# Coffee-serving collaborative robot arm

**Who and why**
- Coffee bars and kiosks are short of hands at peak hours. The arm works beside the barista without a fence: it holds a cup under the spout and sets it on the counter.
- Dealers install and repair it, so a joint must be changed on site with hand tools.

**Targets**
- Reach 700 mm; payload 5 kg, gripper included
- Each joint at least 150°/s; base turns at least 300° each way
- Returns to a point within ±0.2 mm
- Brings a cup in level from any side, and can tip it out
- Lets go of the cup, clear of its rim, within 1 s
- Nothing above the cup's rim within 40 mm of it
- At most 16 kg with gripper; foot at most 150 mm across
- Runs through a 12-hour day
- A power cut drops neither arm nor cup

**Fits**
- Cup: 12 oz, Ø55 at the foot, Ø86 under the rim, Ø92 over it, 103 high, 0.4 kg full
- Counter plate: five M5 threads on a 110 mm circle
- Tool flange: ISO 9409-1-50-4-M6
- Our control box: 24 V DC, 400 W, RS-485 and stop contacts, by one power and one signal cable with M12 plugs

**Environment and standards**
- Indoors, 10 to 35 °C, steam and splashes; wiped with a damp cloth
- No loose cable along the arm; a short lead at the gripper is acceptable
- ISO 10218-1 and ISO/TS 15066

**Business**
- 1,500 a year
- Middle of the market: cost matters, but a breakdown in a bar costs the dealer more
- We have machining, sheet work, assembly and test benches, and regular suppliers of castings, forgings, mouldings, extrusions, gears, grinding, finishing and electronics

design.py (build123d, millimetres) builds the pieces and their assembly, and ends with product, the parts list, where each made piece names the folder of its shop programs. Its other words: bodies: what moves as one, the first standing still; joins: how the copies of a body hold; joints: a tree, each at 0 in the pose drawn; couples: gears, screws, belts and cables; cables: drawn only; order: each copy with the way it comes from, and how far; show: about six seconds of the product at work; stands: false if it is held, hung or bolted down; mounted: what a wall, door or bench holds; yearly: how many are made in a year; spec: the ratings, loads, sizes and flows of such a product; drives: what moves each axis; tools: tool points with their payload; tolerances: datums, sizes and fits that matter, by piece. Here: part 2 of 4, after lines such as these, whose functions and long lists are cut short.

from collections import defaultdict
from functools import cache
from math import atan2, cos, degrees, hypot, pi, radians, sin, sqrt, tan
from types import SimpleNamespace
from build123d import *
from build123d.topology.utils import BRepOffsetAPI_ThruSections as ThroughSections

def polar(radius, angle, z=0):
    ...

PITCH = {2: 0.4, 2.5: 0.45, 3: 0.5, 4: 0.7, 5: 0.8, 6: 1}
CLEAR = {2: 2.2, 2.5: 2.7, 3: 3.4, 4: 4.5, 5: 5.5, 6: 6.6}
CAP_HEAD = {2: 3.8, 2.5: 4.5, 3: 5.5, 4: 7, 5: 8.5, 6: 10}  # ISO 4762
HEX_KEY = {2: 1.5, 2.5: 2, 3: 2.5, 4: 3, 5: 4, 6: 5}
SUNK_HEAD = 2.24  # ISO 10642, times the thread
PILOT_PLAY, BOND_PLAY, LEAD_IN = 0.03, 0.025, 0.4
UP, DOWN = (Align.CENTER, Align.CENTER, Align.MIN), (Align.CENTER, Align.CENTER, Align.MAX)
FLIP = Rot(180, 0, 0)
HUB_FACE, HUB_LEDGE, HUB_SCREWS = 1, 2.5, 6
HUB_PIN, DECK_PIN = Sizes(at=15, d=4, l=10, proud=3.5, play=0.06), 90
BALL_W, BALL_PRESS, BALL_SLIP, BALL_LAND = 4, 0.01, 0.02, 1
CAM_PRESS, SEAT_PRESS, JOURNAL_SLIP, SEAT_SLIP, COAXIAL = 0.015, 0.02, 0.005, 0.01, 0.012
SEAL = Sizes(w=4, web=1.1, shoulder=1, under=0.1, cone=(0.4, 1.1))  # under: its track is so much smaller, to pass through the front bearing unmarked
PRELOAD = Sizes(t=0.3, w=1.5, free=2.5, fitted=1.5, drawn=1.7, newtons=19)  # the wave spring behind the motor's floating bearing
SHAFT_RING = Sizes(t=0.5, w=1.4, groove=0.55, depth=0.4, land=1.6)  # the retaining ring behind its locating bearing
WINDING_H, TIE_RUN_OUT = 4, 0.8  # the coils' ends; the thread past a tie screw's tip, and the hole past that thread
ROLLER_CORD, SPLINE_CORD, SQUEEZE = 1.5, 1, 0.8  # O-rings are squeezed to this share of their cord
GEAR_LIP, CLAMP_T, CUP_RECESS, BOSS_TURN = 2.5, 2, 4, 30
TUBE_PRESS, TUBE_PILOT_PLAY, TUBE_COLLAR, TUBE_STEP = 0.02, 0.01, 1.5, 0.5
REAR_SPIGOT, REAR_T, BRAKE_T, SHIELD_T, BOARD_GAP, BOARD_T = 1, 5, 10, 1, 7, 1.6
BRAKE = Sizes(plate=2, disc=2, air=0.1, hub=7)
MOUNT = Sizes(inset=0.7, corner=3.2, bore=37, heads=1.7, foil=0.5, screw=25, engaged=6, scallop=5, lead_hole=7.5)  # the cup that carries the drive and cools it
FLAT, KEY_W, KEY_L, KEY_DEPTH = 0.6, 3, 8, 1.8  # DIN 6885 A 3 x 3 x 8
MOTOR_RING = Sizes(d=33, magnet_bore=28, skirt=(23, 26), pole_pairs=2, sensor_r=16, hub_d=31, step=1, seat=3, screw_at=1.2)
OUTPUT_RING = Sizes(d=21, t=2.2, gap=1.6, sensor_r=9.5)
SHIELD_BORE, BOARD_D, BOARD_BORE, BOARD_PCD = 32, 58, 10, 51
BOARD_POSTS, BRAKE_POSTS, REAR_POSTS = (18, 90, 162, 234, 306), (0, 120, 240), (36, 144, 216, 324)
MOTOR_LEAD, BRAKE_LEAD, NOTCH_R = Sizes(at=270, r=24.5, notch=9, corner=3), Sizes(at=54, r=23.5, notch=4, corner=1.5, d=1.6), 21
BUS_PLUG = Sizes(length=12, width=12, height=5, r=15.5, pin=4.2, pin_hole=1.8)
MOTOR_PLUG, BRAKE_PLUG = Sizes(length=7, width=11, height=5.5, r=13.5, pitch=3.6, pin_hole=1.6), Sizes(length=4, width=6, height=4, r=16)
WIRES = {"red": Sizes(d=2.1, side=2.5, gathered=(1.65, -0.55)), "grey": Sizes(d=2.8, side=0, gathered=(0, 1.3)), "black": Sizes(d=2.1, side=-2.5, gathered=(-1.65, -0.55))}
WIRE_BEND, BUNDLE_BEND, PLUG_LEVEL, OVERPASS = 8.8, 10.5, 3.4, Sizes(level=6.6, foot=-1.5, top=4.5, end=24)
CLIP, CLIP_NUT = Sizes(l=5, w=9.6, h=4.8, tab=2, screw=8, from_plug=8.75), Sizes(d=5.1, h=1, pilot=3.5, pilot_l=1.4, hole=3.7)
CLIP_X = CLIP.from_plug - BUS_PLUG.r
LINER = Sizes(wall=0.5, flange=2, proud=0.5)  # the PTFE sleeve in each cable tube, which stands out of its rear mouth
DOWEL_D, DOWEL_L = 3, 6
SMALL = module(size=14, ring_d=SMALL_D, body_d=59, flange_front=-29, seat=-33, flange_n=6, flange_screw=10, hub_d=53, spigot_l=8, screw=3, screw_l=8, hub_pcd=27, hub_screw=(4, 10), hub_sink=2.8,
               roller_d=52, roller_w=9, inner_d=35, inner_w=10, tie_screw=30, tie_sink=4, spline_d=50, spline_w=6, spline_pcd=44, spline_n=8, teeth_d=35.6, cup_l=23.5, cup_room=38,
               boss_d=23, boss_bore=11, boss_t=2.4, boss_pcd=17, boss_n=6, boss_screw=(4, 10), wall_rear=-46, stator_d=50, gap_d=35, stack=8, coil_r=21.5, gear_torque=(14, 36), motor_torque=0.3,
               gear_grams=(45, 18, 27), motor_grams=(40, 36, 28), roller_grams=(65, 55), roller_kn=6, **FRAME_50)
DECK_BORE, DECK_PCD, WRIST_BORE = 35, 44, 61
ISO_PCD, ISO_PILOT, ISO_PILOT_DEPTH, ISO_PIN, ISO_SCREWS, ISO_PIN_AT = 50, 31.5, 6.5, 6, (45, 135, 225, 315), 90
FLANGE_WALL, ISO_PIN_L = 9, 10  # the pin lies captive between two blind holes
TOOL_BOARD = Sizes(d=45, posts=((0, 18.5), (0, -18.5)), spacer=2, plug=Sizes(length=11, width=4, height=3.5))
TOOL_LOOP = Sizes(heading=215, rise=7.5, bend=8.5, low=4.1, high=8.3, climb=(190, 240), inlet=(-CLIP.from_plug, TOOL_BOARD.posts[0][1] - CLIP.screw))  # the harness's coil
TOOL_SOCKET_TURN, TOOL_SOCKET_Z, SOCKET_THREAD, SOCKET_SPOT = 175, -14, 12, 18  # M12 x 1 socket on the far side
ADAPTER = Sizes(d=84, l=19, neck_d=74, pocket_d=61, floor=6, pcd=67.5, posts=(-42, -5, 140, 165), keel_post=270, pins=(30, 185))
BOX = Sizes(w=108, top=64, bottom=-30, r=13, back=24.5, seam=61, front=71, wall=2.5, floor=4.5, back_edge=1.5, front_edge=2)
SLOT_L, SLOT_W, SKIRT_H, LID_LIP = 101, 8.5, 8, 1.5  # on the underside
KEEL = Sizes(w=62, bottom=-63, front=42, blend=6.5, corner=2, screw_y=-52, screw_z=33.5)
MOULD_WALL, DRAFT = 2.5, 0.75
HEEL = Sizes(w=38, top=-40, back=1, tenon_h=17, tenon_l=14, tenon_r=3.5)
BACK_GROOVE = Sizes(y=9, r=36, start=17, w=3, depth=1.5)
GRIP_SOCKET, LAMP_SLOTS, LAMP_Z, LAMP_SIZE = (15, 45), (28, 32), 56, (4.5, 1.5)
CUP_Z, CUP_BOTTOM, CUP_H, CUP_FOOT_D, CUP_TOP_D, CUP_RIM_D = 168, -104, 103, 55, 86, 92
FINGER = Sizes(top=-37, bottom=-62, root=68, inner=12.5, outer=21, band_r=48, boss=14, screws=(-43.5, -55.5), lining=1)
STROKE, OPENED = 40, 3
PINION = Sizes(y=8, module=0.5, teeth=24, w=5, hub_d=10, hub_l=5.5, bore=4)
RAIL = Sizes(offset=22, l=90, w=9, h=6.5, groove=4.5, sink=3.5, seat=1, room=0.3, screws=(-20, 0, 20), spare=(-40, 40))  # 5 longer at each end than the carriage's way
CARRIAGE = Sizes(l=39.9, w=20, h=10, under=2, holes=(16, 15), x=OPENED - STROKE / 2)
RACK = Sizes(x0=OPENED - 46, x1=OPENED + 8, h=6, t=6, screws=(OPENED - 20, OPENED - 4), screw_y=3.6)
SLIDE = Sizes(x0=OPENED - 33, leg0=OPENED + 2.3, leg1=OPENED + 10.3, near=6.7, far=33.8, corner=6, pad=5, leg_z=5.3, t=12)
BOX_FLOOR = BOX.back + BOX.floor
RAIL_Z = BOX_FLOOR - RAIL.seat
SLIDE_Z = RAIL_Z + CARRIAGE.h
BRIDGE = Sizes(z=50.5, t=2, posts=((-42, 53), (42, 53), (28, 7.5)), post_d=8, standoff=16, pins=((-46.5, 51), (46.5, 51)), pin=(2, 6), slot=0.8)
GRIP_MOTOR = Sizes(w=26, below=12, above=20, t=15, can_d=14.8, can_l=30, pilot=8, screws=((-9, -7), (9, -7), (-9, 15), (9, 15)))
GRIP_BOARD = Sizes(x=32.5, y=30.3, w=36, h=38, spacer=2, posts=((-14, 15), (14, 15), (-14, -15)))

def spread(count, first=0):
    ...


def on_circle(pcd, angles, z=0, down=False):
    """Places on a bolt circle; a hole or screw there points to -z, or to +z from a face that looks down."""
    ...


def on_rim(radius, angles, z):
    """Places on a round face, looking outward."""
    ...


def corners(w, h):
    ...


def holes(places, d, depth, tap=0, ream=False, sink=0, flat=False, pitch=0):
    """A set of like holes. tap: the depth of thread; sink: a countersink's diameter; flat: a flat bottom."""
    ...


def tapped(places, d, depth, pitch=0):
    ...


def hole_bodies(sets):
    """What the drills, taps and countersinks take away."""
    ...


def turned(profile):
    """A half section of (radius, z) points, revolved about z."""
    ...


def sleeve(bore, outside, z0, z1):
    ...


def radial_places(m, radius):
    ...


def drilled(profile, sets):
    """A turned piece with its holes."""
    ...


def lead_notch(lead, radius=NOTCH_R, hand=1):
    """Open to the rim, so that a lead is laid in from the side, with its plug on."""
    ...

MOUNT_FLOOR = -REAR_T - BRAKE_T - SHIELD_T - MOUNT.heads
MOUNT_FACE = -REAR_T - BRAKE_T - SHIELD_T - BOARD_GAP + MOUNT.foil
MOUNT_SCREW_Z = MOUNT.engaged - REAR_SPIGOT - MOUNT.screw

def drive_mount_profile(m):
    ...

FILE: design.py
def drive_mount_holes(m):
    floor = MOUNT_FLOOR - MOUNT_FACE
    return [tapped(on_circle(BOARD_PCD, BOARD_POSTS, MOUNT_FACE, down=True), 2.5, floor + (m.brake_pcd > BOARD_PCD)),  # through in the large mount, blind in the small one
            holes(on_circle(2 * BRAKE_LEAD.r, [BRAKE_LEAD.at], MOUNT_FACE, down=True), MOUNT.lead_hole, floor + 2, flat=True),
            holes(on_circle(m.rear_pcd, REAR_POSTS, MOUNT_SCREW_Z, down=True), CLEAR[2], REAR_SPIGOT - REAR_T - MOUNT_SCREW_Z + 0.2)]


def make_drive_mount(m):
    """It leads the bridge's heat past the brake into the motor housing."""
    notch = lead_notch(MOTOR_LEAD)
    with BuildPart() as mount:
        add(turned(drive_mount_profile(m)))
        extrude(notch, MOUNT_FACE, mode=Mode.SUBTRACT)
        with BuildSketch(Plane.XY.offset(MOUNT_FACE)), Locations(*[Rot(0, 0, a) * Pos(m.rear_pcd / 2 + 5, 0) for a in REAR_POSTS]):  # room for the screws' heads
            SlotCenterToCenter(10, MOUNT.scallop)
        extrude(amount=MOUNT_SCREW_Z - MOUNT_FACE, mode=Mode.SUBTRACT)
        add(hole_bodies(drive_mount_holes(m)), mode=Mode.SUBTRACT)
    return mount.part


def drive_outline(bore):
    """The drive and its foil, seen from the free face."""
    notches = [lead_notch(lead, hand=-1) for lead in (MOTOR_LEAD, BRAKE_LEAD)]
    with BuildSketch(mode=Mode.PRIVATE) as outline:
        Circle(BOARD_D / 2)
        Circle(bore / 2, mode=Mode.SUBTRACT)
        add(notches, mode=Mode.SUBTRACT)
        with Locations(*on_circle(BOARD_PCD, [-a for a in BOARD_POSTS])):
            Circle(CLEAR[2.5] / 2, mode=Mode.SUBTRACT)
    return outline.sketch


def make_thermal_foil():
    outline = drive_outline(MOUNT.bore)
    with BuildPart() as foil:
        extrude(outline, MOUNT.foil)
    return foil.part


def output_hub_profile(m):
    r, bore = m.hub_d / 2 - PILOT_PLAY / 2, m.hub_bore / 2
    return [(bore, HUB_FACE, LEAD_IN), (r, HUB_FACE, 0.6), (r, -m.spigot_l, 0.3), (m.inner_d / 2, -m.spigot_l, LEAD_IN), (m.inner_d / 2, m.inner_front), (bore, m.inner_front)]


def output_hub_holes(m):
    posts, d = on_circle(m.hub_pcd, spread(HUB_SCREWS), HUB_FACE), m.hub_screw[0]
    sets = [holes(posts, CAP_HEAD[d] + 0.5, m.hub_sink, flat=True)] if m.hub_sink else []  # sunk heads leave room for the harness's coil
    sets += [holes(posts, CLEAR[d], HUB_FACE - m.inner_front + 0.5), tapped(radial_places(m, m.hub_d / 2), m.screw, m.screw_l - 2.5),
             holes(on_rim(m.hub_d / 2, [HUB_PIN.at], m.pin_z), HUB_PIN.d, HUB_PIN.l - HUB_PIN.proud + 0.8, ream=True)]
    deck = [tapped(on_circle(DECK_PCD, spread(HUB_SCREWS), HUB_FACE), 3, m.spigot_l + 2), holes(on_circle(DECK_PCD, [DECK_PIN], HUB_FACE), DOWEL_D, DOWEL_L / 2 + 1, ream=True)]
    return sets + deck * (m is SMALL)


def make_output_hub(m):
    return drilled(output_hub_profile(m), output_hub_holes(m))


def motor_shaft_nose(m, stock=0):
    """The ground front end: the wave generator's seat and shoulder, a cone that leads the seal's lip on to its hardened track, and the journal that slides in the front bearing."""
    end, track, journal = (d / 2 + stock for d in (m.end_d + CAM_PRESS, m.seal[0] - SEAL.under, m.ball[0] - JOURNAL_SLIP))
    return [(end, m.spline_front, 0.3 + stock), (end, m.cam_rear), (track - SEAL.cone[0], m.cam_rear), (track, m.cam_rear - SEAL.cone[1]), (track, m.seal_rear),
            (journal, m.ball_front), (journal, m.stack_front + 1)]


def motor_shaft_profile(m, stock=0):
    """The rotor goes on from the front, up to a collar; the rear bearing is pressed on up to a shoulder. stock: what is left on the ground faces."""
    seat, stop, cup = (m.rotor_bore - PILOT_PLAY) / 2, m.rotor_bore / 2 + 1, (m.tube_ball[1] + BOND_PLAY) / 2
    rear, tail, ring, bore, neck = (m.ball[0] + BALL_PRESS) / 2 + stock, m.tail_d / 2, (m.tail_d - MOTOR_RING.step) / 2, m.tube_ball[1] / 2 - BALL_LAND, m.ball[0] / 2 + 0.8
    shoulder, land, hub = m.brake_front + BALL_W, m.brake_front - SHAFT_RING.land, m.shaft_rear + MOTOR_RING.seat
    return [(cup, m.spline_front, 0.3), *motor_shaft_nose(m, stock), (seat, m.stack_front + 1, 0.3), (seat, m.stack_rear - 1), (stop, m.stack_rear - 1), (stop, m.stack_rear - 2.5),
            (neck, m.stack_rear - 2.5), (neck, shoulder), (rear, shoulder), (rear, land, 0.2 + stock), (tail, land), (tail, hub), (ring, hub), (ring, m.shaft_rear, 0.3),
            (cup, m.shaft_rear, 0.3), (cup, m.shaft_rear + BALL_W), (bore, m.shaft_rear + BALL_W), (bore, m.spline_front - BALL_W), (cup, m.spline_front - BALL_W)]


def key_place(m):
    return Plane((m.rotor_bore / 2 - KEY_DEPTH, 0, m.stack_front - m.stack / 2), x_dir=(0, 0, 1), z_dir=(1, 0, 0)).location


def make_motor_shaft(m):
    with BuildPart() as shaft:
        add(turned(motor_shaft_profile(m)))
        add(turned(sleeve(m.ball[0] - 2 * SHAFT_RING.depth, m.ball[1], m.brake_front - SHAFT_RING.groove, m.brake_front)), mode=Mode.SUBTRACT)
        # One flat drives the wave generator; the brake's disc slides on two
        for turn, d, z, side in ((0, m.end_d, m.cam_rear, Align.MIN), (0, m.tail_d, m.brake_flats, Align.MAX), (180, m.tail_d, m.brake_flats, Align.MAX)):
            with Locations(Rot(0, 0, turn) * Pos(d / 2 - FLAT, 0, z)):
                Box(2, d, 20, align=(Align.MIN, Align.CENTER, side), mode=Mode.SUBTRACT)
        with BuildSketch(key_place(m)):
            SlotOverall(KEY_L, KEY_W)
        extrude(amount=KEY_W, mode=Mode.SUBTRACT)
    return shaft.part


def cable_tube_seats(m):
    """Its ground diameters from the rear, each (diameter, from, to): for the magnet ring, for its two bearings, a neck that clears the flexspline's screw heads,
    the pilot that centres the flexspline, and the press fit in the output bearing."""
    pilot = m.cup_bottom - m.boss_t + 0.2
    ends = [m.magnet_face, m.magnet_face + OUTPUT_RING.t, pilot - CLAMP_T - m.boss_screw[0] - 1, pilot, m.cup_bottom + 1, m.inner_front]
    return list(zip((m.tube_d - TUBE_STEP + TUBE_PRESS, m.tube_d - BALL_SLIP, m.tube_d - 0.4, m.boss_bore - TUBE_PILOT_PLAY, m.boss_bore + TUBE_PRESS), ends, ends[1:]))


def cable_tube_profile(m, seats):
    bore, collar, top = m.tube_bore / 2, m.hub_bore / 2 - 0.25, m.inner_front + TUBE_COLLAR
    outside = [point for (d, z0, z1), lead_in in zip(seats, (0.2, 0, 0, 0.2, 0)) for point in ((d / 2, z0, lead_in), (d / 2, z1))]
    return [(bore, m.magnet_face, 0.3), *outside, (collar, m.inner_front), (collar, top, 0.3), (bore, top, 0.3)]


def make_cable_tube(m):
    return turned(cable_tube_profile(m, cable_tube_seats(m)))


def make_clamp_ring(m):
    return drilled(sleeve(m.tube_d + 0.2, m.boss_d + 2, -CLAMP_T, 0), [holes(on_circle(m.boss_pcd, spread(m.boss_n, BOSS_TURN)), m.boss_screw[0] + 0.3, CLAMP_T)])


def make_shield_plate(m):
    notches = [lead_notch(MOTOR_LEAD, m.notch_r), lead_notch(BRAKE_LEAD)]
    with BuildPart() as shield:
        with BuildSketch():
            Circle(m.brake_d / 2)
            Circle(SHIELD_BORE / 2, mode=Mode.SUBTRACT)
            with Locations(*on_circle(m.brake_pcd, BRAKE_POSTS)):
                Circle(CLEAR[2.5] / 2, mode=Mode.SUBTRACT)
            add(notches, mode=Mode.SUBTRACT)
        extrude(amount=SHIELD_T)
    return shield.part


def make_drive_board():
    """Drawn from its parts side, which looks away from the motor."""
    outline = drive_outline(BOARD_BORE)
    with BuildPart() as board:
        with BuildSketch():
            add(outline)
            with GridLocations(2 * BUS_PLUG.r, 2 * BUS_PLUG.pin, 2, 2):
                Circle(BUS_PLUG.pin_hole / 2, mode=Mode.SUBTRACT)
            with Locations(polar(MOTOR_PLUG.r, -MOTOR_LEAD.at)), GridLocations(MOTOR_PLUG.pitch, 0, 3, 1):
                Circle(MOTOR_PLUG.pin_hole / 2, mode=Mode.SUBTRACT)
            with Locations((CLIP_X, -CLIP.screw)):
                Circle(CLIP_NUT.hole / 2, mode=Mode.SUBTRACT)
        extrude(amount=BOARD_T)
    return board.part


def make_tool_board():
    x, y = TOOL_LOOP.inlet
    with BuildPart() as board:
        with BuildSketch():
            Circle(TOOL_BOARD.d / 2)
            with Locations(*TOOL_BOARD.posts):
                Circle(CLEAR[2.5] / 2, mode=Mode.SUBTRACT)
            with Locations((x, -y)), GridLocations(0, 2 * BUS_PLUG.pin, 1, 2):
                Circle(BUS_PLUG.pin_hole / 2, mode=Mode.SUBTRACT)
        extrude(amount=BOARD_T)
    return board.part


# ================================================================ joint modules: bought pieces
def roller_inner_holes(m):
    return [holes(on_circle(m.hub_pcd, spread(HUB_SCREWS), m.inner_front), m.hub_screw[0], 7.5, flat=True),
            holes(on_circle(m.boss_pcd, spread(m.boss_n, BOSS_TURN), m.cup_bottom, down=True), m.boss_screw[0], 8.5, flat=True)]


def make_roller_inner(m):
    return drilled([(m.boss_bore / 2, m.inner_front), (m.inner_d / 2, m.inner_front, 0.5), (m.inner_d / 2, m.cup_bottom), (m.boss_bore / 2, m.cup_bottom)], roller_inner_holes(m))


def make_roller_outer(m):
    r, race, screws = m.roller_d / 2, m.inner_d / 2 + 0.1, on_circle(m.spline_pcd, spread(m.spline_n), m.roller_front)
    groove = r - ROLLER_CORD * SQUEEZE
    return drilled([(race, m.roller_front), (r, m.roller_front, 0.3), (r, m.roller_rear + 2), (groove, m.roller_rear + 2), (groove, m.roller_rear),
                    (m.cup_room / 2, m.roller_rear), (m.cup_room / 2, m.cup_bottom + 0.3), (race, m.cup_bottom + 0.3)],
                   [holes(screws, 6, m.tie_sink, flat=True), holes(screws, CLEAR[3], m.roller_w)])


def make_circular_spline(m):
    r, teeth = m.spline_d / 2, m.teeth_d / 2 + 0.05  # the 202 fine teeth are drawn as a smooth face
    return drilled([(teeth, m.spline_front), (r, m.spline_front, 0.5), (r, m.spline_rear, 0.5), (teeth, m.spline_rear)],
                   [holes(on_circle(m.spline_pcd, spread(m.spline_n), m.spline_front), 3.5, m.spline_w)])


def make_flexspline(m):
    r, boss, z, t = m.teeth_d / 2 - 0.1, m.boss_d / 2, m.cup_bottom, 0.5
    return drilled([(m.boss_bore / 2, z), (boss, z), (boss, z - t), (r - 0.3, z - t, 1.5), (r - 0.3, m.spline_front + t), (r, m.spline_front), (r, m.spline_rear + 0.3),
                    (r - 0.3 - t, m.spline_rear + 0.3), (r - 0.3 - t, z - 2 * t, 1.2), (boss, z - 2 * t), (boss, z - m.boss_t), (m.boss_bore / 2, z - m.boss_t)],
                   [holes(on_circle(m.boss_pcd, spread(m.boss_n, BOSS_TURN), z), CLEAR[m.boss_screw[0]], m.boss_t)])


def flatted(d, flat, z0, z1, both=False):
    """A round shaft with a flat, or with one on both sides."""
    with BuildPart(mode=Mode.PRIVATE) as shaft:
        add(turned(sleeve(0, d, z0, z1)))
        split(bisect_by=Plane.YZ.offset(d / 2 - flat), keep=Keep.BOTTOM)
        if both:
            split(bisect_by=Plane.YZ.offset(flat - d / 2))
    return shaft.part


def make_wave_generator(m):
    r, rear, balls, ball = m.teeth_d / 2 - 1, m.cam_rear, 0.41 * m.teeth_d, 0.07 * m.teeth_d
    with BuildPart() as cam:
        add(turned([(0, m.spline_front), (r, m.spline_front, 0.4), (r, rear), (0, rear)]))
        add(turned(sleeve(2 * balls - 0.8 * ball, 2 * balls + 0.8 * ball, rear, rear + 2)), mode=Mode.SUBTRACT)  # the gap between the thin bearing's races
        with Locations(*on_circle(2 * balls, spread(23), rear + 0.8)):
            Cylinder(ball / 2, 2, align=UP)
        add(flatted(m.end_d, FLAT - PILOT_PLAY, rear, m.spline_front), mode=Mode.SUBTRACT)
    return cam.part


def make_stator(m):
    with BuildPart() as stack:
        add(turned(sleeve(m.gap_d, m.stator_d - 0.04, m.stack_rear, m.stack_front)))
        with Locations((0, 0, m.stack_rear)), PolarLocations(m.gap_d / 2, 18):
            Box(2.4, 1.2, m.stack, align=UP, mode=Mode.SUBTRACT)
    return stack.part


def make_windings(m):
    inner, outer = m.gap_d / 2 + 1.3, m.stator_d / 2 - m.stator_rim
    with BuildPart() as coils:
        for z, way in ((m.stack_front, 1), (m.stack_rear, -1)):
            add(turned([(inner, z), (outer, z), (outer, z + way * WINDING_H, 1.2), (inner, z + way * WINDING_H, 1.2)]))
    return coils.part


def make_rotor(m):
    outer = m.gap_d - 1.2
    with BuildPart() as rotor:
        add(turned(sleeve(m.rotor_bore, outer, m.stack_rear - 1, m.stack_front + 1)))
        with Locations((0, 0, m.stack_rear - 1)):
            with PolarLocations(outer / 2, 20, 9):  # between the magnets
                Box(3, 0.5, m.stack + 2, align=UP, mode=Mode.SUBTRACT)
            with Locations((m.rotor_bore / 2, 0)):
                Box(2.8, KEY_W + 0.02, m.stack + 2, align=UP, mode=Mode.SUBTRACT)
    return rotor.part


def make_key():
    with BuildPart() as key:
        with BuildSketch():
            SlotOverall(KEY_L, KEY_W)
        extrude(amount=KEY_W)
    return key.part


def raceway(r, play=0, inset=0):  # the row of balls is a ridge on the inner ring, in the outer ring's groove
    low, high = BALL_W / 2 - 0.7 - play, BALL_W / 2 + 0.7 + play
    return [(r, inset), (r, low), (r + 0.7, low), (r + 0.7, high), (r, high), (r, BALL_W - inset)]


def make_bearing_inner(bore, outside):
    return turned([(bore / 2, 0, 0.2), *raceway(bore / 2 + BALL_LAND), (bore / 2, BALL_W, 0.2)])


def make_bearing_outer(bore, outside):
    land, seal = outside / 2 - BALL_LAND, 0.3  # the seals lie below the faces
    return turned([(outside / 2, 0, 0.2), (land, 0), (land, seal), *raceway(bore / 2 + BALL_LAND + 0.2, 0.03, seal), (land, BALL_W - seal), (land, BALL_W), (outside / 2, BALL_W, 0.2)])


def make_preload_washer(m):
    s, bore, count = PRELOAD, m.ball[0] / 2 + 0.1, 8 * m.waves  # its crests are drawn 0.2 into the shoulder that they press on
    rise = lambda angle: (s.drawn - s.t) * (1 + cos(radians(m.waves * angle))) / 2
    rims = [Edge.make_spline([polar(r, a, rise(a)) for a in spread(count)], periodic=True, parameters=list(range(count + 1))) for r in (bore, bore + s.w)]
    with BuildPart() as washer:
        add(Solid.extrude(Face.make_surface_from_curves(*rims), (0, 0, s.t)))
    return washer.part


def make_retaining_ring(m):
    s, bore = SHAFT_RING, m.ball[0] - 2 * SHAFT_RING.depth
    with BuildPart() as ring:
        add(turned(sleeve(bore, bore + 2 * s.w, -s.t, 0)))
        with Locations((0, bore / 2)):
            Box(2, 4 * s.w, 4 * s.t, mode=Mode.SUBTRACT)
    return ring.part


def make_shaft_seal(m):
    lip, r, w = (m.seal[0] - SEAL.under) / 2, m.seal[1] / 2, SEAL.w  # drawn as it sits, without the oversize of its rim and the undersize of its lip
    return turned([(lip + 0.5, 0), (r, 0), (r, w), (r - 1, w), (r - 1, 1), (lip + 1.2, 1), (lip + 1, w - 1), (lip, w - 1.2), (lip, w - 1.8)])


def make_o_ring(bore, cord):  # drawn round, as it is before it is squeezed
    with BuildPart() as ring:
        Torus(bore / 2 + cord / 2, cord / 2)
    return ring.part


def make_brake(m):
    """Its plate also caps the locating bearing."""
    cap, hub, disc, armature = m.ball[1] / 2 - BALL_LAND, m.tail_d / 2 + 2.5, m.lead_r - 3.5, -BRAKE.plate - BRAKE.disc - 2 * BRAKE.air
    notch = lead_notch(MOTOR_LEAD, m.notch_r)
    with BuildPart() as brake:
        add(turned([(cap, 0), (m.brake_d / 2, 0), (m.brake_d / 2, -BRAKE_T), (hub, -BRAKE_T), (hub, armature), (disc, armature), (disc, -BRAKE.plate), (cap, -BRAKE.plate)]))
        extrude(notch, -BRAKE_T, mode=Mode.SUBTRACT)
        add(hole_bodies([holes(on_circle(m.brake_pcd, BRAKE_POSTS), CLEAR[2.5], BRAKE_T)]), mode=Mode.SUBTRACT)
    return brake.part


def make_brake_disc(m):
    """It is free to slide on the shaft's flats, so that the armature clamps it on the plate."""
    hub, disc, front = m.tail_d / 2 + 2, m.lead_r - 4, -BRAKE.plate - BRAKE.air
    with BuildPart() as rotor:
        add(turned([(0, front), (disc, front), (disc, front - BRAKE.disc), (hub, front - BRAKE.disc), (hub, -BRAKE.hub), (0, -BRAKE.hub)]))
        add(flatted(m.tail_d + 2 * PILOT_PLAY, FLAT, -BRAKE.hub, 0, both=True), mode=Mode.SUBTRACT)
    return rotor.part


def motor_ring_holes(m):
    s = MOTOR_RING
    return [holes(on_rim(s.hub_d / 2, [180], s.screw_at), 2, (s.hub_d - m.tail_d + s.step) / 2 + 0.2, flat=True)]


def make_motor_encoder_ring(m):
    """A steel hub with a skirt round the output's ring, and the magnet outside that. The shaft ends on z = 0."""
    s, face, bore = MOTOR_RING, m.magnet_face - m.shaft_rear, (m.tail_d - MOTOR_RING.step + BALL_SLIP) / 2
    back, (inner, outer) = face + OUTPUT_RING.t, (d / 2 for d in s.skirt)
    return drilled([(bore, s.seat), (s.hub_d / 2, s.seat), (s.hub_d / 2, 0), (s.d / 2, 0), (s.d / 2, face), (s.magnet_bore / 2, face), (s.magnet_bore / 2, back), (outer, back),
                    (outer, face), (inner, face), (inner, 0), (bore, 0)], motor_ring_holes(m))


def make_output_encoder_ring(m):
    return turned(sleeve(m.tube_d - TUBE_STEP, OUTPUT_RING.d, 0, OUTPUT_RING.t))


def make_plug(s):
    """A keyed board socket with the harness plug in it."""
    with BuildPart() as plug:
        Box(s.length, s.width, s.height, align=UP)
        chamfer(plug.edges().group_by(Axis.Z)[-1].sort_by(Axis.Y)[-1], 1)
    return plug.part


def make_standoff(d, length):
    with BuildPart() as post:
        with BuildSketch():
            RegularPolygon(CAP_HEAD[d] / 2, 6, major_radius=False)
        extrude(amount=length)
        Cylinder(d / 2, 2 * d, align=DOWN)
        with Locations((0, 0, length)):
            Cylinder(d / 2, 2.4 * d, align=DOWN, mode=Mode.SUBTRACT)
    return post.part


def make_tube_liner(m):
    """It keeps the wires off the steel. Its flange lies between the cable tube and the bush."""
    r, bore, top, end = m.tube_bore / 2 - PILOT_PLAY, m.tube_bore / 2 - LINER.wall, m.inner_front + TUBE_COLLAR, m.magnet_face - LINER.proud
    return turned([(bore, end, 0.3), (r, end), (r, top), (r + LINER.flange, top), (r + LINER.flange, top + LINER.wall), (bore, top + LINER.wall, 0.3)])


def make_cable_bush(m):
    """It lines the hub's bore, and leads the harness out over a round mouth."""
    r, bore, end = m.hub_bore / 2 + 0.04, m.tube_bore / 2 - LINER.wall, -m.bush_l
    with BuildPart() as bush:
        add(turned([(bore, end, 0.3), (r, end, LEAD_IN), (r, 0), (r + 1.5, 0), (r + 1.5, 1), (bore, 1)]))
        fillet(bush.edges().filter_by(GeomType.CIRCLE).group_by(Axis.Z)[-1].sort_by(SortBy.RADIUS)[0], 3)
    return bush.part


def outlet_bend(wire):
    """Where a wire leaves the outlet, and the corner at which it turns into the tube; z is measured from the drive's free face."""
    across, out = wire.gathered
    return Vector(BUS_PLUG.r - BUS_PLUG.length / 2, wire.side, -PLUG_LEVEL), Vector(-out, across, -PLUG_LEVEL)


def make_harness_grommet():
    """Slit, with a hole for each wire. It gathers and grips them in the drive's bore, and keeps their twist from the plug. The drive's free face lies on z = 0."""
    r, lip = BOARD_BORE / 2, 0.8  # drawn as it sits round the bent wires
    with BuildPart() as grommet:
        add(turned([(0, BOARD_T + lip), (r + 0.7, BOARD_T + lip, 0.6), (r + 0.7, BOARD_T), (r, BOARD_T), (r, 0), (r + 1.2, 0), (r + 1.2, -lip, 0.3), (0, -lip)]))
        for wire in WIRES.values():
            pole, corner = outlet_bend(wire)
            toward = (pole - corner).normalized()
            with BuildSketch(Plane(corner + toward * WIRE_BEND, z_dir=toward)):
                Circle(wire.d / 2 + 0.1)
            revolve(axis=Axis(corner + (toward + Vector(0, 0, 1)) * WIRE_BEND, Vector(0, 0, 1).cross(toward)), revolution_arc=90, mode=Mode.SUBTRACT)
    return grommet.part


def make_harness_clip():
    """A strap round the three wires, in front of their plug; its screw draws it shut."""
    s = CLIP  # its grooves are drawn at the wires' size, without their 0.2 of squeeze
    with BuildPart() as clip:
        Box(s.l, s.w, s.h, align=UP)
        fillet(clip.edges().filter_by(Axis.X).group_by(Axis.Z)[-1], 1.5)
        with BuildSketch():
            with Locations((0, s.screw / 2)):
                SlotCenterToCenter(s.screw, s.l, rotation=90)
            with Locations((0, s.screw)):
                Circle(CLEAR[2.5] / 2, mode=Mode.SUBTRACT)
        extrude(amount=s.tab)
        with BuildSketch(Plane.YZ), Locations((0, s.h / 2)):
            for wire in WIRES.values():
                with Locations((wire.side, 0)):
                    Circle(wire.d / 2)
            Rectangle(2 * WIRES["red"].side, WIRES["red"].d - 0.4)
        extrude(amount=s.l, both=True, mode=Mode.SUBTRACT)
    return clip.part


def make_clip_nut():
    s, r = CLIP_NUT, 2.5 / 2
    return turned([(r, -s.pilot_l), (s.pilot / 2, -s.pilot_l), (s.pilot / 2, 0), (s.d / 2, 0), (s.d / 2, s.h), (r, s.h)])


def make_spacer(d, length):
    return turned(sleeve(CLEAR[d], 2 * d, 0, length))


def make_dowel(d, length):  # m6 in a hole reamed H7: driven in; both are drawn at their nominal size
    return turned([(0, 0), (d / 2, 0, 0.4), (d / 2, length, 0.4), (0, length)])


def screw(d, length, head_points, key):
    top = head_points[-1][1]
    with BuildPart() as bolt:
        add(turned([(0, -length), (d / 2, -length, 0.12 * d), *head_points, (0, top)]))
        with BuildSketch(Plane.XY.offset(top)):
            RegularPolygon(key / 2, 6, major_radius=False)
        extrude(amount=-0.4 * d, mode=Mode.SUBTRACT)
    return bolt.part


def make_cap_screw(d, length):
    return screw(d, length, [(d / 2, 0), (CAP_HEAD[d] / 2, 0), (CAP_HEAD[d] / 2, d, 0.1 * d)], HEX_KEY[d])


def make_sunk_screw(d, length):
    return screw(d, length, [(d / 2, d * (1 - SUNK_HEAD) / 2), (SUNK_HEAD * d / 2, 0)], HEX_KEY[d] - 0.5)


def make_button_screw(d, length):
    return screw(d, length, [(d / 2, 0), (0.95 * d, 0), (0.95 * d, 0.1 * d), (0.8 * d, 0.35 * d), (0.45 * d, 0.55 * d)], HEX_KEY[d] - 0.5)


def make_set_screw(d, length):
    return screw(d, length, [(d / 2, 0)], d / 2)


def make_round_socket(shank, thread_l=8):
    """An M12 panel socket: its hexagon bears on z = 0, with the threaded shank behind it."""
    r, d = shank / 2, SOCKET_THREAD
    with BuildPart() as socket:
        add(turned([(0, -thread_l - 2), (r - 2, -thread_l - 2), (r - 2, -thread_l), (r, -thread_l), (r, 1), (d / 2, 1), (d / 2, 8), (d / 2 - 1.5, 8), (d / 2 - 1.5, 1), (0, 1)]))
        with BuildSketch():
            RegularPolygon(r + 1.5, 6, major_radius=False)
        extrude(amount=2)
        with Locations(*on_circle(0.4 * d, spread(4, 45), 2)):
            Cylinder(d / 20, 4.5, align=UP)
    return socket.part


def make_socket_nut(d):
    with BuildPart() as nut:
        with BuildSketch():
            RegularPolygon(d / 2 + 1.5, 6, major_radius=False)
            Circle(d / 2, mode=Mode.SUBTRACT)
        extrude(amount=3)
    return nut.part

PLUG_NUT = [(0, 8.6), (6, 8.6), (6, 3), (8.8, 3, 0.5), (8.8, 7, 0.5), (6.8, 7), (6.8, 8.5), (8, 8.5)]
GRIP_PLUG_L, ANGLE_PLUG_H, ANGLE_PLUG_L = 20, 14, 16


def make_gripper_plug():
    """A coupling nut, and a domed cap with spanner flats that clamps the lead."""
    with BuildPart() as plug:
        add(turned([*PLUG_NUT, (8, GRIP_PLUG_L), (0, GRIP_PLUG_L)]))
        fillet(plug.edges().sort_by(Axis.Z)[-1], 4.5)
        with BuildSketch(Plane.XY.offset(9)):
            RegularPolygon(8.2, 6, major_radius=False)
            Circle(9.1, mode=Mode.INTERSECT)
        extrude(amount=4)
    return plug.part


def make_tool_plug():
    with BuildPart() as plug:
        add(turned([*PLUG_NUT, (8, ANGLE_PLUG_H + 6, 1.5), (0, ANGLE_PLUG_H + 6)]))
        with Locations(Pos(0, 0, ANGLE_PLUG_H) * Rot(-90, 0, 0)):
            Cylinder(4.2, ANGLE_PLUG_L, align=UP)
    return plug.part


# ================================================================ gripper
def adapter_profile():
    s, pilot = ADAPTER, ISO_PILOT / 2 - PILOT_PLAY / 2
    return [(12, 1 - ISO_PILOT_DEPTH), (pilot, 1 - ISO_PILOT_DEPTH, 0.5), (pilot, 0), (s.d / 2, 0, 1), (s.d / 2, s.l, 1), (s.neck_d / 2, s.l), (s.neck_d / 2, BOX.back, 0.3),
            (s.pocket_d / 2, BOX.back, 0.3), (s.pocket_d / 2, s.floor), (12, s.floor)]


def adapter_holes():
    s = ADAPTER
    return [holes(on_circle(ISO_PCD, ISO_SCREWS, s.floor), CLEAR[6], s.floor + 0.5), holes(on_circle(ISO_PCD, [ISO_PIN_AT], down=True), ISO_PIN + 0.1, ISO_PIN_L - ISO_PILOT_DEPTH + 0.5, flat=True),
            tapped(on_circle(s.pcd, (*s.posts, s.keel_post), BOX.back), 3, 8), holes(on_circle(s.pcd, s.pins, BOX.back), DOWEL_D, DOWEL_L / 2 + 1, ream=True)]


def make_adapter():
    return drilled(adapter_profile(), adapter_holes())


def box_outline(inset=0):
    return Pos(0, (BOX.top + BOX.bottom) / 2) * RectangleRounded(BOX.w - 2 * inset, BOX.top - BOX.bottom - 2 * inset, BOX.r - inset, mode=Mode.PRIVATE)


GRIP_SOCKET_AT = Pos(BOX.w / 2, *GRIP_SOCKET) * Rot(0, 90, 0)
HEEL_SCREWS = [Pos(side * KEEL.w / 2, KEEL.screw_y, KEEL.screw_z) * Rot(0, side * 90, 0) for side in (1, -1)]
SIDES = {"near": Pos(0, PINION.y), "far": Pos(0, PINION.y) * Rot(0, 0, 180)}  # each slide's rail, carriage and rack, about the pinion


KEEL_SCREW = on_circle(ADAPTER.pcd, [ADAPTER.keel_post], KEEL.front)


def rail_seats():
    return [side * Pos(0, RAIL.room / 2 - RAIL.offset, RAIL_Z) * SlotCenterToCenter(RAIL.l + 1, RAIL.w + RAIL.room, mode=Mode.PRIVATE) for side in SIDES.values()]


def gripper_body_holes():
    return [holes(on_circle(ADAPTER.pcd, ADAPTER.posts, BOX_FLOOR), CLEAR[3], BOX.floor + 0.5, sink=SUNK_HEAD * 3),
            tapped([side * Pos(x, -RAIL.offset, RAIL_Z) for side in SIDES.values() for x in RAIL.screws], 3, BOX.floor - RAIL.seat + 1),
            holes(on_circle(ADAPTER.pcd, ADAPTER.pins, BOX.back, down=True), DOWEL_D + PILOT_PLAY, BOX.floor + 1, ream=True),
            holes(KEEL_SCREW, 6, 3.2, flat=True), holes(on_circle(ADAPTER.pcd, [ADAPTER.keel_post], BOX.back, down=True), CLEAR[3], KEEL.front - BOX.back - 2),
            holes([Pos(x, y, BRIDGE.z) for x, y in BRIDGE.pins], BRIDGE.pin[0], BRIDGE.pin[1] - BRIDGE.t + 1, ream=True),
            tapped([Pos(x, y, BRIDGE.z) for x, y in BRIDGE.posts], 3, 6), holes([GRIP_SOCKET_AT], SOCKET_THREAD, BOX.wall + 4, tap=BOX.wall + 2, flat=True, pitch=1),
            holes(HEEL_SCREWS, 6, 3.2, flat=True), tapped([p * Pos(0, 0, -3.2) for p in HEEL_SCREWS], 3, (KEEL.w - HEEL.w) / 2 - 2)]


def body_outlines():
    """The body's back with its keel, its pocket, which leaves two corner bosses and a post for the motor bridge, and the groove in its back."""
    outline, room, g = box_outline(), box_outline(BOX.wall), BACK_GROOVE
    with BuildSketch(mode=Mode.PRIVATE) as back:
        add(outline)
        with Locations((0, KEEL.bottom)):
            Rectangle(KEEL.w, -KEEL.bottom, align=(Align.CENTER, Align.MIN))
        fillet([v for v in back.vertices() if abs(abs(v.X) - KEEL.w / 2) < 0.01 and v.Y > KEEL.bottom + 1], KEEL.blend)
        fillet(back.vertices().group_by(Axis.Y)[0], KEEL.corner)
    with BuildSketch(mode=Mode.PRIVATE) as pocket:
        add(room)
        with Locations(*[(x * 1.15, y + 6) for x, y in BRIDGE.posts[:2]]):
            RectangleRounded(21, 21, 4.5, mode=Mode.SUBTRACT)
        offset(amount=-5.5)
        offset(amount=5.5)
        with Locations(BRIDGE.posts[2]):
            Circle(BRIDGE.post_d / 2, mode=Mode.SUBTRACT)
    arc = CenterArc((0, g.y), g.r, g.start, 180 - 2 * g.start, mode=Mode.PRIVATE)
    return back.sketch, pocket.sketch, SlotArc(arc, g.w, mode=Mode.PRIVATE)


def make_gripper_body():
    outline, room, (back, pocket, groove) = box_outline(), box_outline(BOX.wall), body_outlines()
    seats = rail_seats()
    with BuildPart() as body:
        extrude(Pos(0, 0, BOX.back) * back, KEEL.front - BOX.back)
        fillet(body.edges().group_by(Axis.Z)[0], BOX.back_edge)
        extrude(Pos(0, 0, KEEL.front) * outline, BOX.seam - KEEL.front)
        extrude(Pos(0, 0, BRIDGE.z) * room, BOX.seam - BRIDGE.z, mode=Mode.SUBTRACT)
        extrude(Pos(0, 0, BOX_FLOOR) * pocket, BRIDGE.z - BOX_FLOOR, mode=Mode.SUBTRACT)
        for seat in seats:
            extrude(seat, RAIL.seat, mode=Mode.SUBTRACT)
        extrude(Pos(0, 0, BOX.back) * groove, BACK_GROOVE.depth, dir=(0, 0, 1), mode=Mode.SUBTRACT)
        with BuildSketch(Plane.XY.offset(BOX.back)), Locations((0, KEEL.screw_y)):
            RectangleRounded(HEEL.w, HEEL.tenon_h, HEEL.tenon_r)
        extrude(amount=HEEL.tenon_l + 0.5, mode=Mode.SUBTRACT)
        with Locations((0, BOX.bottom, KEEL.front)):  # the lid's skirt closes this opening, but for the slot in which the slides' legs run
            Box(SLOT_L, 2 * BOX.r, BOX.seam - KEEL.front, align=UP, mode=Mode.SUBTRACT)
        with BuildSketch(Plane.YZ.offset(BOX.w / 2)), Locations(*[(y, LAMP_Z) for y in LAMP_SLOTS]):  # windows of the status lamps
            SlotOverall(*LAMP_SIZE, rotation=90)
        extrude(amount=-BOX.wall - 0.5, mode=Mode.SUBTRACT)
        add(hole_bodies(gripper_body_holes()), mode=Mode.SUBTRACT)
    return body.part


def gripper_lid_holes():
    return [holes([Pos(x, y, BOX.front) for x, y in BRIDGE.posts], CLEAR[3], BOX.wall + 0.5, sink=SUNK_HEAD * 3)]


def lid_outlines():
    """The lid's outside, its lip, the room inside it, and its skirt."""
    outline = box_outline()
    return outline, box_outline(BOX.wall + 0.1), box_outline(BOX.wall + 1.5), outline & Pos(0, BOX.bottom) * Rectangle(SLOT_L - 0.4, 2 * SKIRT_H, mode=Mode.PRIVATE)


def make_gripper_lid():
    outline, lip, room, skirt = lid_outlines()
    with BuildPart() as lid:
        extrude(Pos(0, 0, BOX.seam) * outline, BOX.front - BOX.seam)
        fillet(lid.edges().group_by(Axis.Z)[-1], BOX.front_edge)
        extrude(Pos(0, 0, BOX.seam) * lip, -LID_LIP)
        extrude(Pos(0, 0, BOX.seam) * skirt, KEEL.front + SLOT_W - BOX.seam)
        extrude(Pos(0, 0, BOX.front - BOX.wall) * room, KEEL.front - BOX.front, mode=Mode.SUBTRACT)
        add(hole_bodies(gripper_lid_holes()), mode=Mode.SUBTRACT)
    return lid.part


def heel_holes():
    return [holes([p * Pos(0, 0, (HEEL.w - KEEL.w) / 2) for p in HEEL_SCREWS], 3.1, MOULD_WALL + 1.5)]


def heel_form():
    """The hollow saddle under the adapter, with a tenon that goes into the keel."""
    s = HEEL
    with BuildPart(mode=Mode.PRIVATE) as heel:
        with BuildSketch(Plane.XY.offset(BOX.back)):
            with Locations((0, KEEL.bottom)):
                Rectangle(s.w, s.top - KEEL.bottom, align=(Align.CENTER, Align.MIN))
            Circle(ADAPTER.d / 2 + 0.5, mode=Mode.SUBTRACT)
        extrude(amount=s.back - BOX.back, taper=DRAFT)
        with BuildSketch(Plane.XY.offset(BOX.back)), Locations((0, KEEL.screw_y)):
            RectangleRounded(s.w - 0.4, s.tenon_h - 0.4, s.tenon_r)
        extrude(amount=s.tenon_l, taper=DRAFT)
        with BuildSketch(Plane.XY.offset(BOX.back + s.tenon_l)), Locations((0, KEEL.screw_y)):
            RectangleRounded(s.w - 2 * MOULD_WALL, s.tenon_h - 2 * MOULD_WALL, 1.5)
        extrude(amount=s.back + MOULD_WALL - BOX.back - s.tenon_l, taper=DRAFT, mode=Mode.SUBTRACT)
    return heel.part


def make_heel_block():
    """The tips of the keel's two side screws pin it."""
    with BuildPart() as heel:
        add(heel_form())
        add(hole_bodies(heel_holes()), mode=Mode.SUBTRACT)
    return heel.part


PITCH_R = PINION.module * PINION.teeth / 2
LEG_X = (SLIDE.leg0 + SLIDE.leg1) / 2
HAND = {"near": 1, "far": -1}


def slide_screws(side):
    """Places on the slide's pad: the carriage's four screws, and the rack's two."""
    top = SIDES[side] * Pos(0, 0, SLIDE_Z + SLIDE.pad)
    return [top * Pos(CARRIAGE.x + x, y - RAIL.offset) for x, y in corners(*CARRIAGE.holes)], [top * Pos(x, -PITCH_R - RACK.screw_y) for x in RACK.screws]


def slide_holes(side):
    sets = [tapped([Pos(HAND[side] * LEG_X, y, SLIDE_Z + SLIDE.leg_z) * FLIP for y in FINGER.screws], 3, SLIDE.t - SLIDE.leg_z + 1)]
    for places, d in zip(slide_screws(side), (3, 2)):
        sets += [holes(places, 2 * d, d, flat=True), holes([p * Pos(0, 0, -SLIDE.pad) * FLIP for p in places], CLEAR[d], SLIDE.pad)]
    return sets


def slide_pad(side):
    """One corner is cut back, to clear the round corner of the case."""
    s = SLIDE
    with BuildSketch(mode=Mode.PRIVATE) as pad:
        Polygon((s.x0, -s.near), (s.x0, -s.far), (s.leg1 - s.corner, -s.far), (s.leg1, s.corner - s.far), (s.leg1, -s.near), align=None)
    return SIDES[side] * Pos(0, 0, SLIDE_Z) * pad.sketch


def make_slide(side):
    """A pad on the carriage, and a leg that passes over the other pad and down through the slot."""
    s, pad = SLIDE, slide_pad(side)
    root = pad.bounding_box().max.Y
    with BuildPart() as slide:
        extrude(pad, s.leg_z)
        with Locations(SIDES[side] * Pos(s.leg0, -s.near, SLIDE_Z + s.pad)):
            Box(s.leg0 - s.x0, s.far - s.near, s.t, align=(Align.MAX, Align.MAX, Align.MIN), mode=Mode.SUBTRACT)
        with Locations((HAND[side] * LEG_X, root, SLIDE_Z + s.leg_z)):
            Box(s.leg1 - s.leg0, root - FINGER.bottom, s.t - s.leg_z, align=(Align.CENTER, Align.MAX, Align.MIN))
        add(hole_bodies(slide_holes(side)), mode=Mode.SUBTRACT)
    return slide.part


ROOT_X, FINGER_Y = (FINGER.inner + FINGER.outer) / 2, (FINGER.top + FINGER.bottom) / 2
CARRIER_BACK = SLIDE_Z + SLIDE.leg_z
LEG_SCREW_SINK, ROOT_SCREW_SINK, ROOT_SCREW_X = 8, 12.7, 16


def carrier_holes():
    leg, root = [Pos(LEG_X, y, FINGER.root) for y in FINGER.screws], [Pos(ROOT_SCREW_X, y, CARRIER_BACK) * FLIP for y in FINGER.screws]
    length = FINGER.root - CARRIER_BACK
    return [holes(leg, 6, LEG_SCREW_SINK, flat=True), holes(leg, CLEAR[3], length - 4), holes(root, 6, ROOT_SCREW_SINK, flat=True), holes(root, CLEAR[3], length + 0.5)]


def make_finger_carrier():
    with BuildPart() as carrier:
        with Locations((FINGER.outer, FINGER_Y, CARRIER_BACK)):
            Box(FINGER.outer - OPENED, FINGER.top - FINGER.bottom, FINGER.root - CARRIER_BACK, align=(Align.MAX, Align.CENTER, Align.MIN))
        with Locations((LEG_X, FINGER_Y, CARRIER_BACK)):
            Box(SLIDE.leg1 - SLIDE.leg0 + 0.1, 30, SLIDE.t - SLIDE.leg_z, align=UP, mode=Mode.SUBTRACT)
        add(hole_bodies(carrier_holes()), mode=Mode.SUBTRACT)
    return carrier.part


CUP_AT = Pos(0, CUP_BOTTOM, CUP_Z) * Rot(-90, 0, 0)


def finger_holes(side):
    return [tapped([Pos(HAND[side] * ROOT_SCREW_X, y, FINGER.root) * FLIP for y in FINGER.screws], 3, 9.5)]


UNDER_FINGER = Plane((0, FINGER.bottom, CUP_Z), x_dir=(1, 0, 0), z_dir=(0, 1, 0))  # its y runs from the cup back to the gripper


def finger_form(side):
    """A stem, and a band round the cup."""
    s, hand, length = FINGER, HAND[side], CUP_Z - FINGER.root
    with BuildPart(mode=Mode.PRIVATE) as finger:
        with BuildSketch(UNDER_FINGER) as outline:
            Circle(s.band_r)
            with Locations((hand * (s.inner + s.band_r / 2), 0)):
                Rectangle(s.band_r, 2 * s.band_r, mode=Mode.INTERSECT)
            with Locations((hand * ROOT_X, length / 2)):
                Rectangle(s.outer - s.inner, length + 2)
            fillet(outline.vertices().sort_by_distance((hand * s.outer, s.band_r - 5, 0))[0], 6)
        extrude(amount=s.top - s.bottom, taper=DRAFT)
        split(bisect_by=Plane.XY.offset(s.root))
        with Locations(CUP_AT * Rot(0, 0, 90)):
            Cone(CUP_FOOT_D / 2 + s.lining, CUP_TOP_D / 2 + s.lining, CUP_H, align=UP, mode=Mode.SUBTRACT)
    return finger.part


def moulded_pocket(mouth, depth, axis):
    """A drafted pocket, whose floor is rounded into its walls by half a wall."""
    with BuildPart(mode=Mode.PRIVATE) as pocket:
        extrude(mouth, depth, dir=axis.direction)
        draft(pocket.faces().sort_by(axis)[1:-1], Plane(mouth.center(), z_dir=axis.direction), DRAFT)
        fillet(pocket.edges().group_by(axis)[-1], MOULD_WALL / 2)
    return pocket.part


def finger_ribbing(side):
    s, hand, length = FINGER, HAND[side], CUP_Z - FINGER.root  # pockets from below keep the wall even
    cup_r = (CUP_FOOT_D + (CUP_TOP_D - CUP_FOOT_D) * (s.top - CUP_BOTTOM) / CUP_H) / 2 + s.lining - 1
    with BuildSketch(UNDER_FINGER, mode=Mode.PRIVATE) as mouths:
        with PolarLocations((s.band_r + cup_r) / 2 - 0.2, 8, 90 - 90 * hand - 60.9, 139.2):
            RectangleRounded(s.band_r - cup_r - 2 * MOULD_WALL, 10.2, 2)
        with Locations((hand * ROOT_X, (s.band_r + length - s.boss) / 2 - 2)):
            SlotOverall(length - s.boss - s.band_r + 4, s.outer - s.inner - 2 * MOULD_WALL, rotation=90)
    return [moulded_pocket(mouth, s.top - s.bottom - MOULD_WALL, Axis.Y) for mouth in mouths.sketch.faces()]


def finger_root_pocket(side):
    with BuildSketch(Plane.XY.offset(FINGER.root), mode=Mode.PRIVATE) as mouth, Locations((HAND[side] * ROOT_X, FINGER_Y)):
        RectangleRounded(4, 5, 1.6)
    return moulded_pocket(mouth.sketch.face(), FINGER.boss - MOULD_WALL, Axis.Z)


def make_cup_finger(side):
    with BuildPart() as finger:
        add(finger_form(side))
        add([*finger_ribbing(side), finger_root_pocket(side), *hole_bodies(finger_holes(side))], mode=Mode.SUBTRACT)
    return finger.part


def make_finger_lining():
    """Cut flat from sheet, and drawn as it sits, bent into the finger's seat. The cup's foot lies on z = 0."""
    t, low, high = FINGER.lining, FINGER.bottom - CUP_BOTTOM, FINGER.top - CUP_BOTTOM
    r0, r1 = ((CUP_FOOT_D + (CUP_TOP_D - CUP_FOOT_D) * z / CUP_H) / 2 for z in (low, high))
    with BuildPart() as lining:
        add(turned([(r0, low), (r0 + t, low), (r1 + t, high), (r1, high)]))
        split(bisect_by=Plane.YZ.offset(FINGER.inner + 1))
    return lining.part


def make_cup():
    foot, top, rim, t = CUP_FOOT_D / 2 - 0.03, CUP_TOP_D / 2 - 0.03, CUP_RIM_D / 2, 0.6
    return turned([(0, 0), (foot, 0, 2), (top, CUP_H), (rim - t, CUP_H), (rim - t, CUP_H - 2), (rim, CUP_H - 2), (rim, CUP_H + t), (top - t, CUP_H + t), (foot - t, t, 1.7), (0, t)])


BACKLASH = 0.06  # off the rack and off the pinion: their centre distance may close by 0.16


def rack_holes():
    return [tapped([Pos(x, -RACK.screw_y, 0) for x in RACK.screws], 2, RACK.t + 0.8)]


def make_rack():
    """Its pitch line lies on y = 0, with a gap at x = 0."""
    m, lean = PINION.module, tan(radians(20))
    pitch = pi * m
    half = pitch / 4 + BACKLASH / 2
    with BuildPart() as rack:
        with BuildSketch():
            with Locations((RACK.x0, m)):
                Rectangle(RACK.x1 - RACK.x0, RACK.h + m, align=(Align.MIN, Align.MAX))
            with Locations(*[(k * pitch, 0) for k in range(round(RACK.x0 / pitch) - 1, round(RACK.x1 / pitch) + 2)]):
                Polygon((1.25 * m * lean - half, -1.25 * m), (half - 1.25 * m * lean, -1.25 * m), (half + m * lean, m), (-half - m * lean, m), align=None, mode=Mode.SUBTRACT)
        extrude(amount=-RACK.t)
        add(hole_bodies(rack_holes()), mode=Mode.SUBTRACT)
    return rack.part


def pinion_profile():
    s, tip = PINION, PITCH_R + PINION.module
    return [(s.bore / 2, 0), (tip, 0), (tip, s.w), (s.hub_d / 2, s.w), (s.hub_d / 2, s.w + s.hub_l, 0.3), (s.bore / 2, s.w + s.hub_l)]


def pinion_holes():
    return [holes(on_rim(PINION.hub_d / 2, [0], PINION.w + PINION.hub_l / 2), 3, 5.2, tap=4.4)]


def make_pinion():
    s, angle = PINION, radians(20)
    base, root = PITCH_R * cos(angle), PITCH_R - 1.25 * s.module
    roll = lambda r: sqrt(r * r - base * base) / base
    half = lambda r: degrees((pi * s.module / 2 - BACKLASH) / (2 * PITCH_R) + tan(angle) - angle - roll(r) + atan2(roll(r), 1))
    radii = (base, PITCH_R, PITCH_R + s.module + 0.1)
    with BuildPart() as pinion:
        add(turned(pinion_profile()))
        with BuildSketch(mode=Mode.PRIVATE) as gap:
            with BuildLine():
                flanks = [[polar(r, way * (180 / s.teeth - half(r))) for r in radii] for way in (1, -1)]
                for flank in flanks:
                    ThreePointArc(*flank)
                Line(flanks[0][2], flanks[1][2])
                Polyline(flanks[0][0], flanks[0][0] * (root / base), flanks[1][0] * (root / base), flanks[1][0])
            make_face()
        with BuildSketch(), PolarLocations(0, s.teeth, 180 / s.teeth):
            add(gap.sketch)
        extrude(amount=s.w, dir=(0, 0, 1), mode=Mode.SUBTRACT)
        add(hole_bodies(pinion_holes()), mode=Mode.SUBTRACT)
    return pinion.part


def bridge_holes():
    b = GRIP_BOARD
    return [holes([Pos(x, PINION.y + y, 0) * FLIP for x, y in GRIP_MOTOR.screws], CLEAR[2], BRIDGE.t + 0.5, sink=SUNK_HEAD * 2),
            tapped([Pos(b.x + x, b.y + y, 0) * FLIP for x, y in b.posts], 2, BRIDGE.t + 1),
            holes([Pos(*BRIDGE.pins[1]) * FLIP], BRIDGE.pin[0] + BALL_SLIP, BRIDGE.t + 0.9, ream=True, flat=True),
            holes([Pos(0, PINION.y, 0) * FLIP], GRIP_MOTOR.pilot + BALL_SLIP, BRIDGE.t + 0.9, ream=True, flat=True)]


def bridge_outline():
    with BuildSketch(mode=Mode.PRIVATE) as outline:
        Polygon((-14, -6), (16, -6), (33, 4.5), (33, 12), (25, 12), (25, 23), (50, 23), (50, 50), (46, 58), (-46, 58), (-50, 50), (-47, 46), (-14, 24), align=None)
        fillet(outline.vertices(), 2)
        with Locations(*BRIDGE.posts):
            Circle(CLEAR[3] / 2, mode=Mode.SUBTRACT)
    return outline.sketch


def bridge_slot():
    """It points at the other dowel, so their distance may stray."""
    return Pos(*BRIDGE.pins[0]) * SlotCenterToCenter(BRIDGE.slot, BRIDGE.pin[0] + PILOT_PLAY, mode=Mode.PRIVATE)


def make_motor_bridge():
    slot = bridge_slot()
    with BuildPart() as bridge:
        extrude(bridge_outline(), BRIDGE.t)
        extrude(slot, BRIDGE.t, mode=Mode.SUBTRACT)
        add(hole_bodies(bridge_holes()), mode=Mode.SUBTRACT)
    return bridge.part


def make_gripper_board():
    with BuildPart() as board:
        with BuildSketch():
            Rectangle(GRIP_BOARD.w, GRIP_BOARD.h)
            with Locations(*GRIP_BOARD.posts):
                Circle(CLEAR[2] / 2, mode=Mode.SUBTRACT)
        extrude(amount=BOARD_T)
    return board.part


def gripper_motor_holes():
    return [holes([Pos(x, y, 0) * FLIP for x, y in GRIP_MOTOR.screws], 2, 5.5, flat=True)]


def make_gripper_motor():
    s = GRIP_MOTOR
    with BuildPart() as motor:
        with BuildSketch(), Locations((0, (s.above - s.below) / 2)):
            RectangleRounded(s.w, s.above + s.below, 3)
        extrude(amount=s.t)
        Cylinder(s.pilot / 2, BRIDGE.t - 0.2, align=DOWN)
        with Locations(Pos(0, s.above, s.t / 2) * Rot(-90, 0, 0)):
            Cylinder(s.can_d / 2, s.can_l, align=UP)
        Cylinder(PINION.bore / 2 + 0.03, 2 * s.t - 6, mode=Mode.SUBTRACT)
        add(hole_bodies(gripper_motor_holes()), mode=Mode.SUBTRACT)
    return motor.part


PINION_Z = SLIDE_Z - RACK.t


def make_gripper_motor_shaft():
    with BuildPart() as shaft:
        add(flatted(PINION.bore - 0.02, 0.5, PINION_Z - BRIDGE.z - BRIDGE.t, -BRIDGE.t))
        add(turned(sleeve(0, PINION.bore - 0.02, -BRIDGE.t, GRIP_MOTOR.t - 3.1)))
    return shaft.part


def make_guide_rail():
    screws = [Pos(x, 0, RAIL.h) for x in RAIL.screws + RAIL.spare]
    with BuildPart() as rail:
        Box(RAIL.l, RAIL.w, RAIL.h, align=UP)
        with Locations(*[(0, side * RAIL.w / 2, RAIL.groove) for side in (1, -1)]):  # ball grooves
            Box(RAIL.l, 1.2, 1.2, mode=Mode.SUBTRACT)
        add(hole_bodies([holes(screws, 6, RAIL.sink, flat=True), holes(screws, 3.5, RAIL.h)]), mode=Mode.SUBTRACT)
    return rail.part


def carriage_holes():
    return [holes([Pos(x, y, CARRIAGE.h) for x, y in corners(*CARRIAGE.holes)], 3, 4, flat=True)]


def make_guide_carriage():
    s = CARRIAGE
    with BuildPart() as carriage:
        with Locations((0, 0, s.under)):
            Box(s.l, s.w, s.h - s.under, align=UP)
        Box(s.l, RAIL.w + 0.1, RAIL.h + 0.2, align=UP, mode=Mode.SUBTRACT)
        with Locations(*[(0, side * RAIL.w / 2, RAIL.groove) for side in (1, -1)]):
            Box(s.l, 1.14, 1.14)
        add(hole_bodies(carriage_holes()), mode=Mode.SUBTRACT)
    return carriage.part


# ================================================================ where each copy goes, and in which order
WHITE, SATIN = "#f1f0ec paint", "satin aluminium"
BODY = ["base", "shoulder", "upper arm", "elbow", "forearm", "wrist", "hand"]
PIECES, PLACES, BODIES, JOINS, JOINTS, COUPLES, DRIVES, CABLES = {}, defaultdict(list), {name: [] for name in BODY}, [], [], [], [], []


def made(name, material="aluminium 6061-T6", finish="aluminium"):
    PIECES[name] = {"folder": name.lower().replace(" ", "_"), "material": material, "finish": finish}
    return name


def bought(name, sold_as, material, finish, grams, threads=(), **more):
    PIECES[name] = {"bought": sold_as, "material": material, "finish": finish, "grams": grams, **({"threads": list(threads)} if threads else {}), **more}
    return name


def standard(kind, d, length):
    norm = {"Cap screw": "ISO4762 M", "Sunk screw": "ISO10642 M", "Button screw": "ISO7380 M", "Set screw": "ISO4026 M", "Dowel": "ISO2338 "}[kind]
    name = f"{kind} {norm.split(' ')[1]}{d}x{length}"
    PIECES[name] = {"bought": f"{norm}{d}x{length}"}
    return name


def xyz(vector):
    return [round(v, 5) for v in vector]


def spot(place, x=0, y=0, z=0):
    return xyz((place * Pos(x, y, z)).position)


def way(place, x=0, y=0, z=1):
    return xyz((place * Pos(x, y, z)).position - place.position)


def thread(male, d, z0, z1, pitch=0):
    return {"male": male, "d": d, "pitch": pitch or PITCH[d], "from": [0, 0, z0], "to": [0, 0, z1]}


def threads_of(sets):
    return [{"male": False, "d": h.d, "pitch": h.pitch, "from": spot(p), "to": spot(p, z=-h.depth)} for h in sets for p in h.places]


def put(piece, body, *places):
    """Places copies of a piece on a body, and gives their names."""
    names = [f"{piece}-{len(PLACES[piece]) + k + 1}" for k in range(len(places))]
    PLACES[piece] += places
    BODIES.setdefault(body, []).extend(names)
    return names


def step(names, coming_from, travel):
    return {"put": list(names), "from": coming_from, "travel": travel}


def group(name, steps, coming_from, travel):
    return [{"group": name, "steps": steps}, step(["@" + name], coming_from, travel)]


def fitted(piece, body, frame, places, travel=45):
    """Screws, or the like, that all go in along their own axis in one step."""
    return step(put(piece, body, *[frame * p for p in places]), way(frame * places[0]), travel)


def join(a, b, how):
    JOINS.append([a[0], b[0], how])


def run(body, frame, points, radius):
    """Points and directions of a cable along straights, with its corners bent to a radius."""
    points = [Vector(p) for p in points]
    ways = [(b - a).normalized() for a, b in zip(points, points[1:])]
    out = [(points[0], ways[0])]
    for corner, a, b in zip(points[1:], ways, ways[1:]):
        half = radians(a.get_angle(b)) / 2
        bend = [(corner - a * radius * tan(half), a), (corner + (b - a).normalized() * radius * (1 / cos(half) - 1), (a + b).normalized()), (corner + b * radius * tan(half), b)]
        out += bend if half > 0.4 else bend[::2]
    out.append((points[-1], ways[-1]))
    return [[body, spot(frame, *p), way(frame, *d)] for p, d in out]


def cable(d, colour, through):
    CABLES.append({"d": d, "finish": colour + " rubber", "through": through})


def ball_bearing(name, sizes, place, inner_body, outer_body, clearance="CN"):
    sold_as = f"ball bearing {name}-2RS, clearance {clearance}, thin section, {sizes[0]} x {sizes[1]} x {BALL_W}"
    inner = put(bought(f"Bearing {name} inner ring", sold_as, "bearing steel", "bright steel", round(0.1 * sizes[0], 1)), inner_body, place)
    outer = put(bought(f"Bearing {name} outer ring", sold_as, "bearing steel", "bright steel", round(0.22 * sizes[1] - 2, 1)), outer_body, place)
    return inner + outer


def harness_clip():
    return bought("Harness clip", "screw-down P-clip, cable clamp for three wires, 7 wide", "PA6", "black plastic", 0.2)


def board_plug(kind, body, board, place):
    sold_as = {"Bus plug": "keyed board socket and plug, 2 power poles 30 A and 3 signal poles 3 A", "Motor plug": "keyed board socket and plug, 3 poles 30 A",
               "Brake plug": "keyed board socket and plug, 2 poles 2 A", "Tool plug": "keyed board socket and plug, 6 poles 3 A"}[kind]
    plug = put(bought(kind, sold_as, "PA6", "#e0b020 plastic" if kind == "Bus plug" else "white plastic", {"Bus plug": 2, "Motor plug": 0.8}.get(kind, 0.3)), body, place)
    join(plug, board, "solder")  # only the socket is soldered; its plug latches in, and is drawn as one piece with it
    return step(plug, way(place), 15)
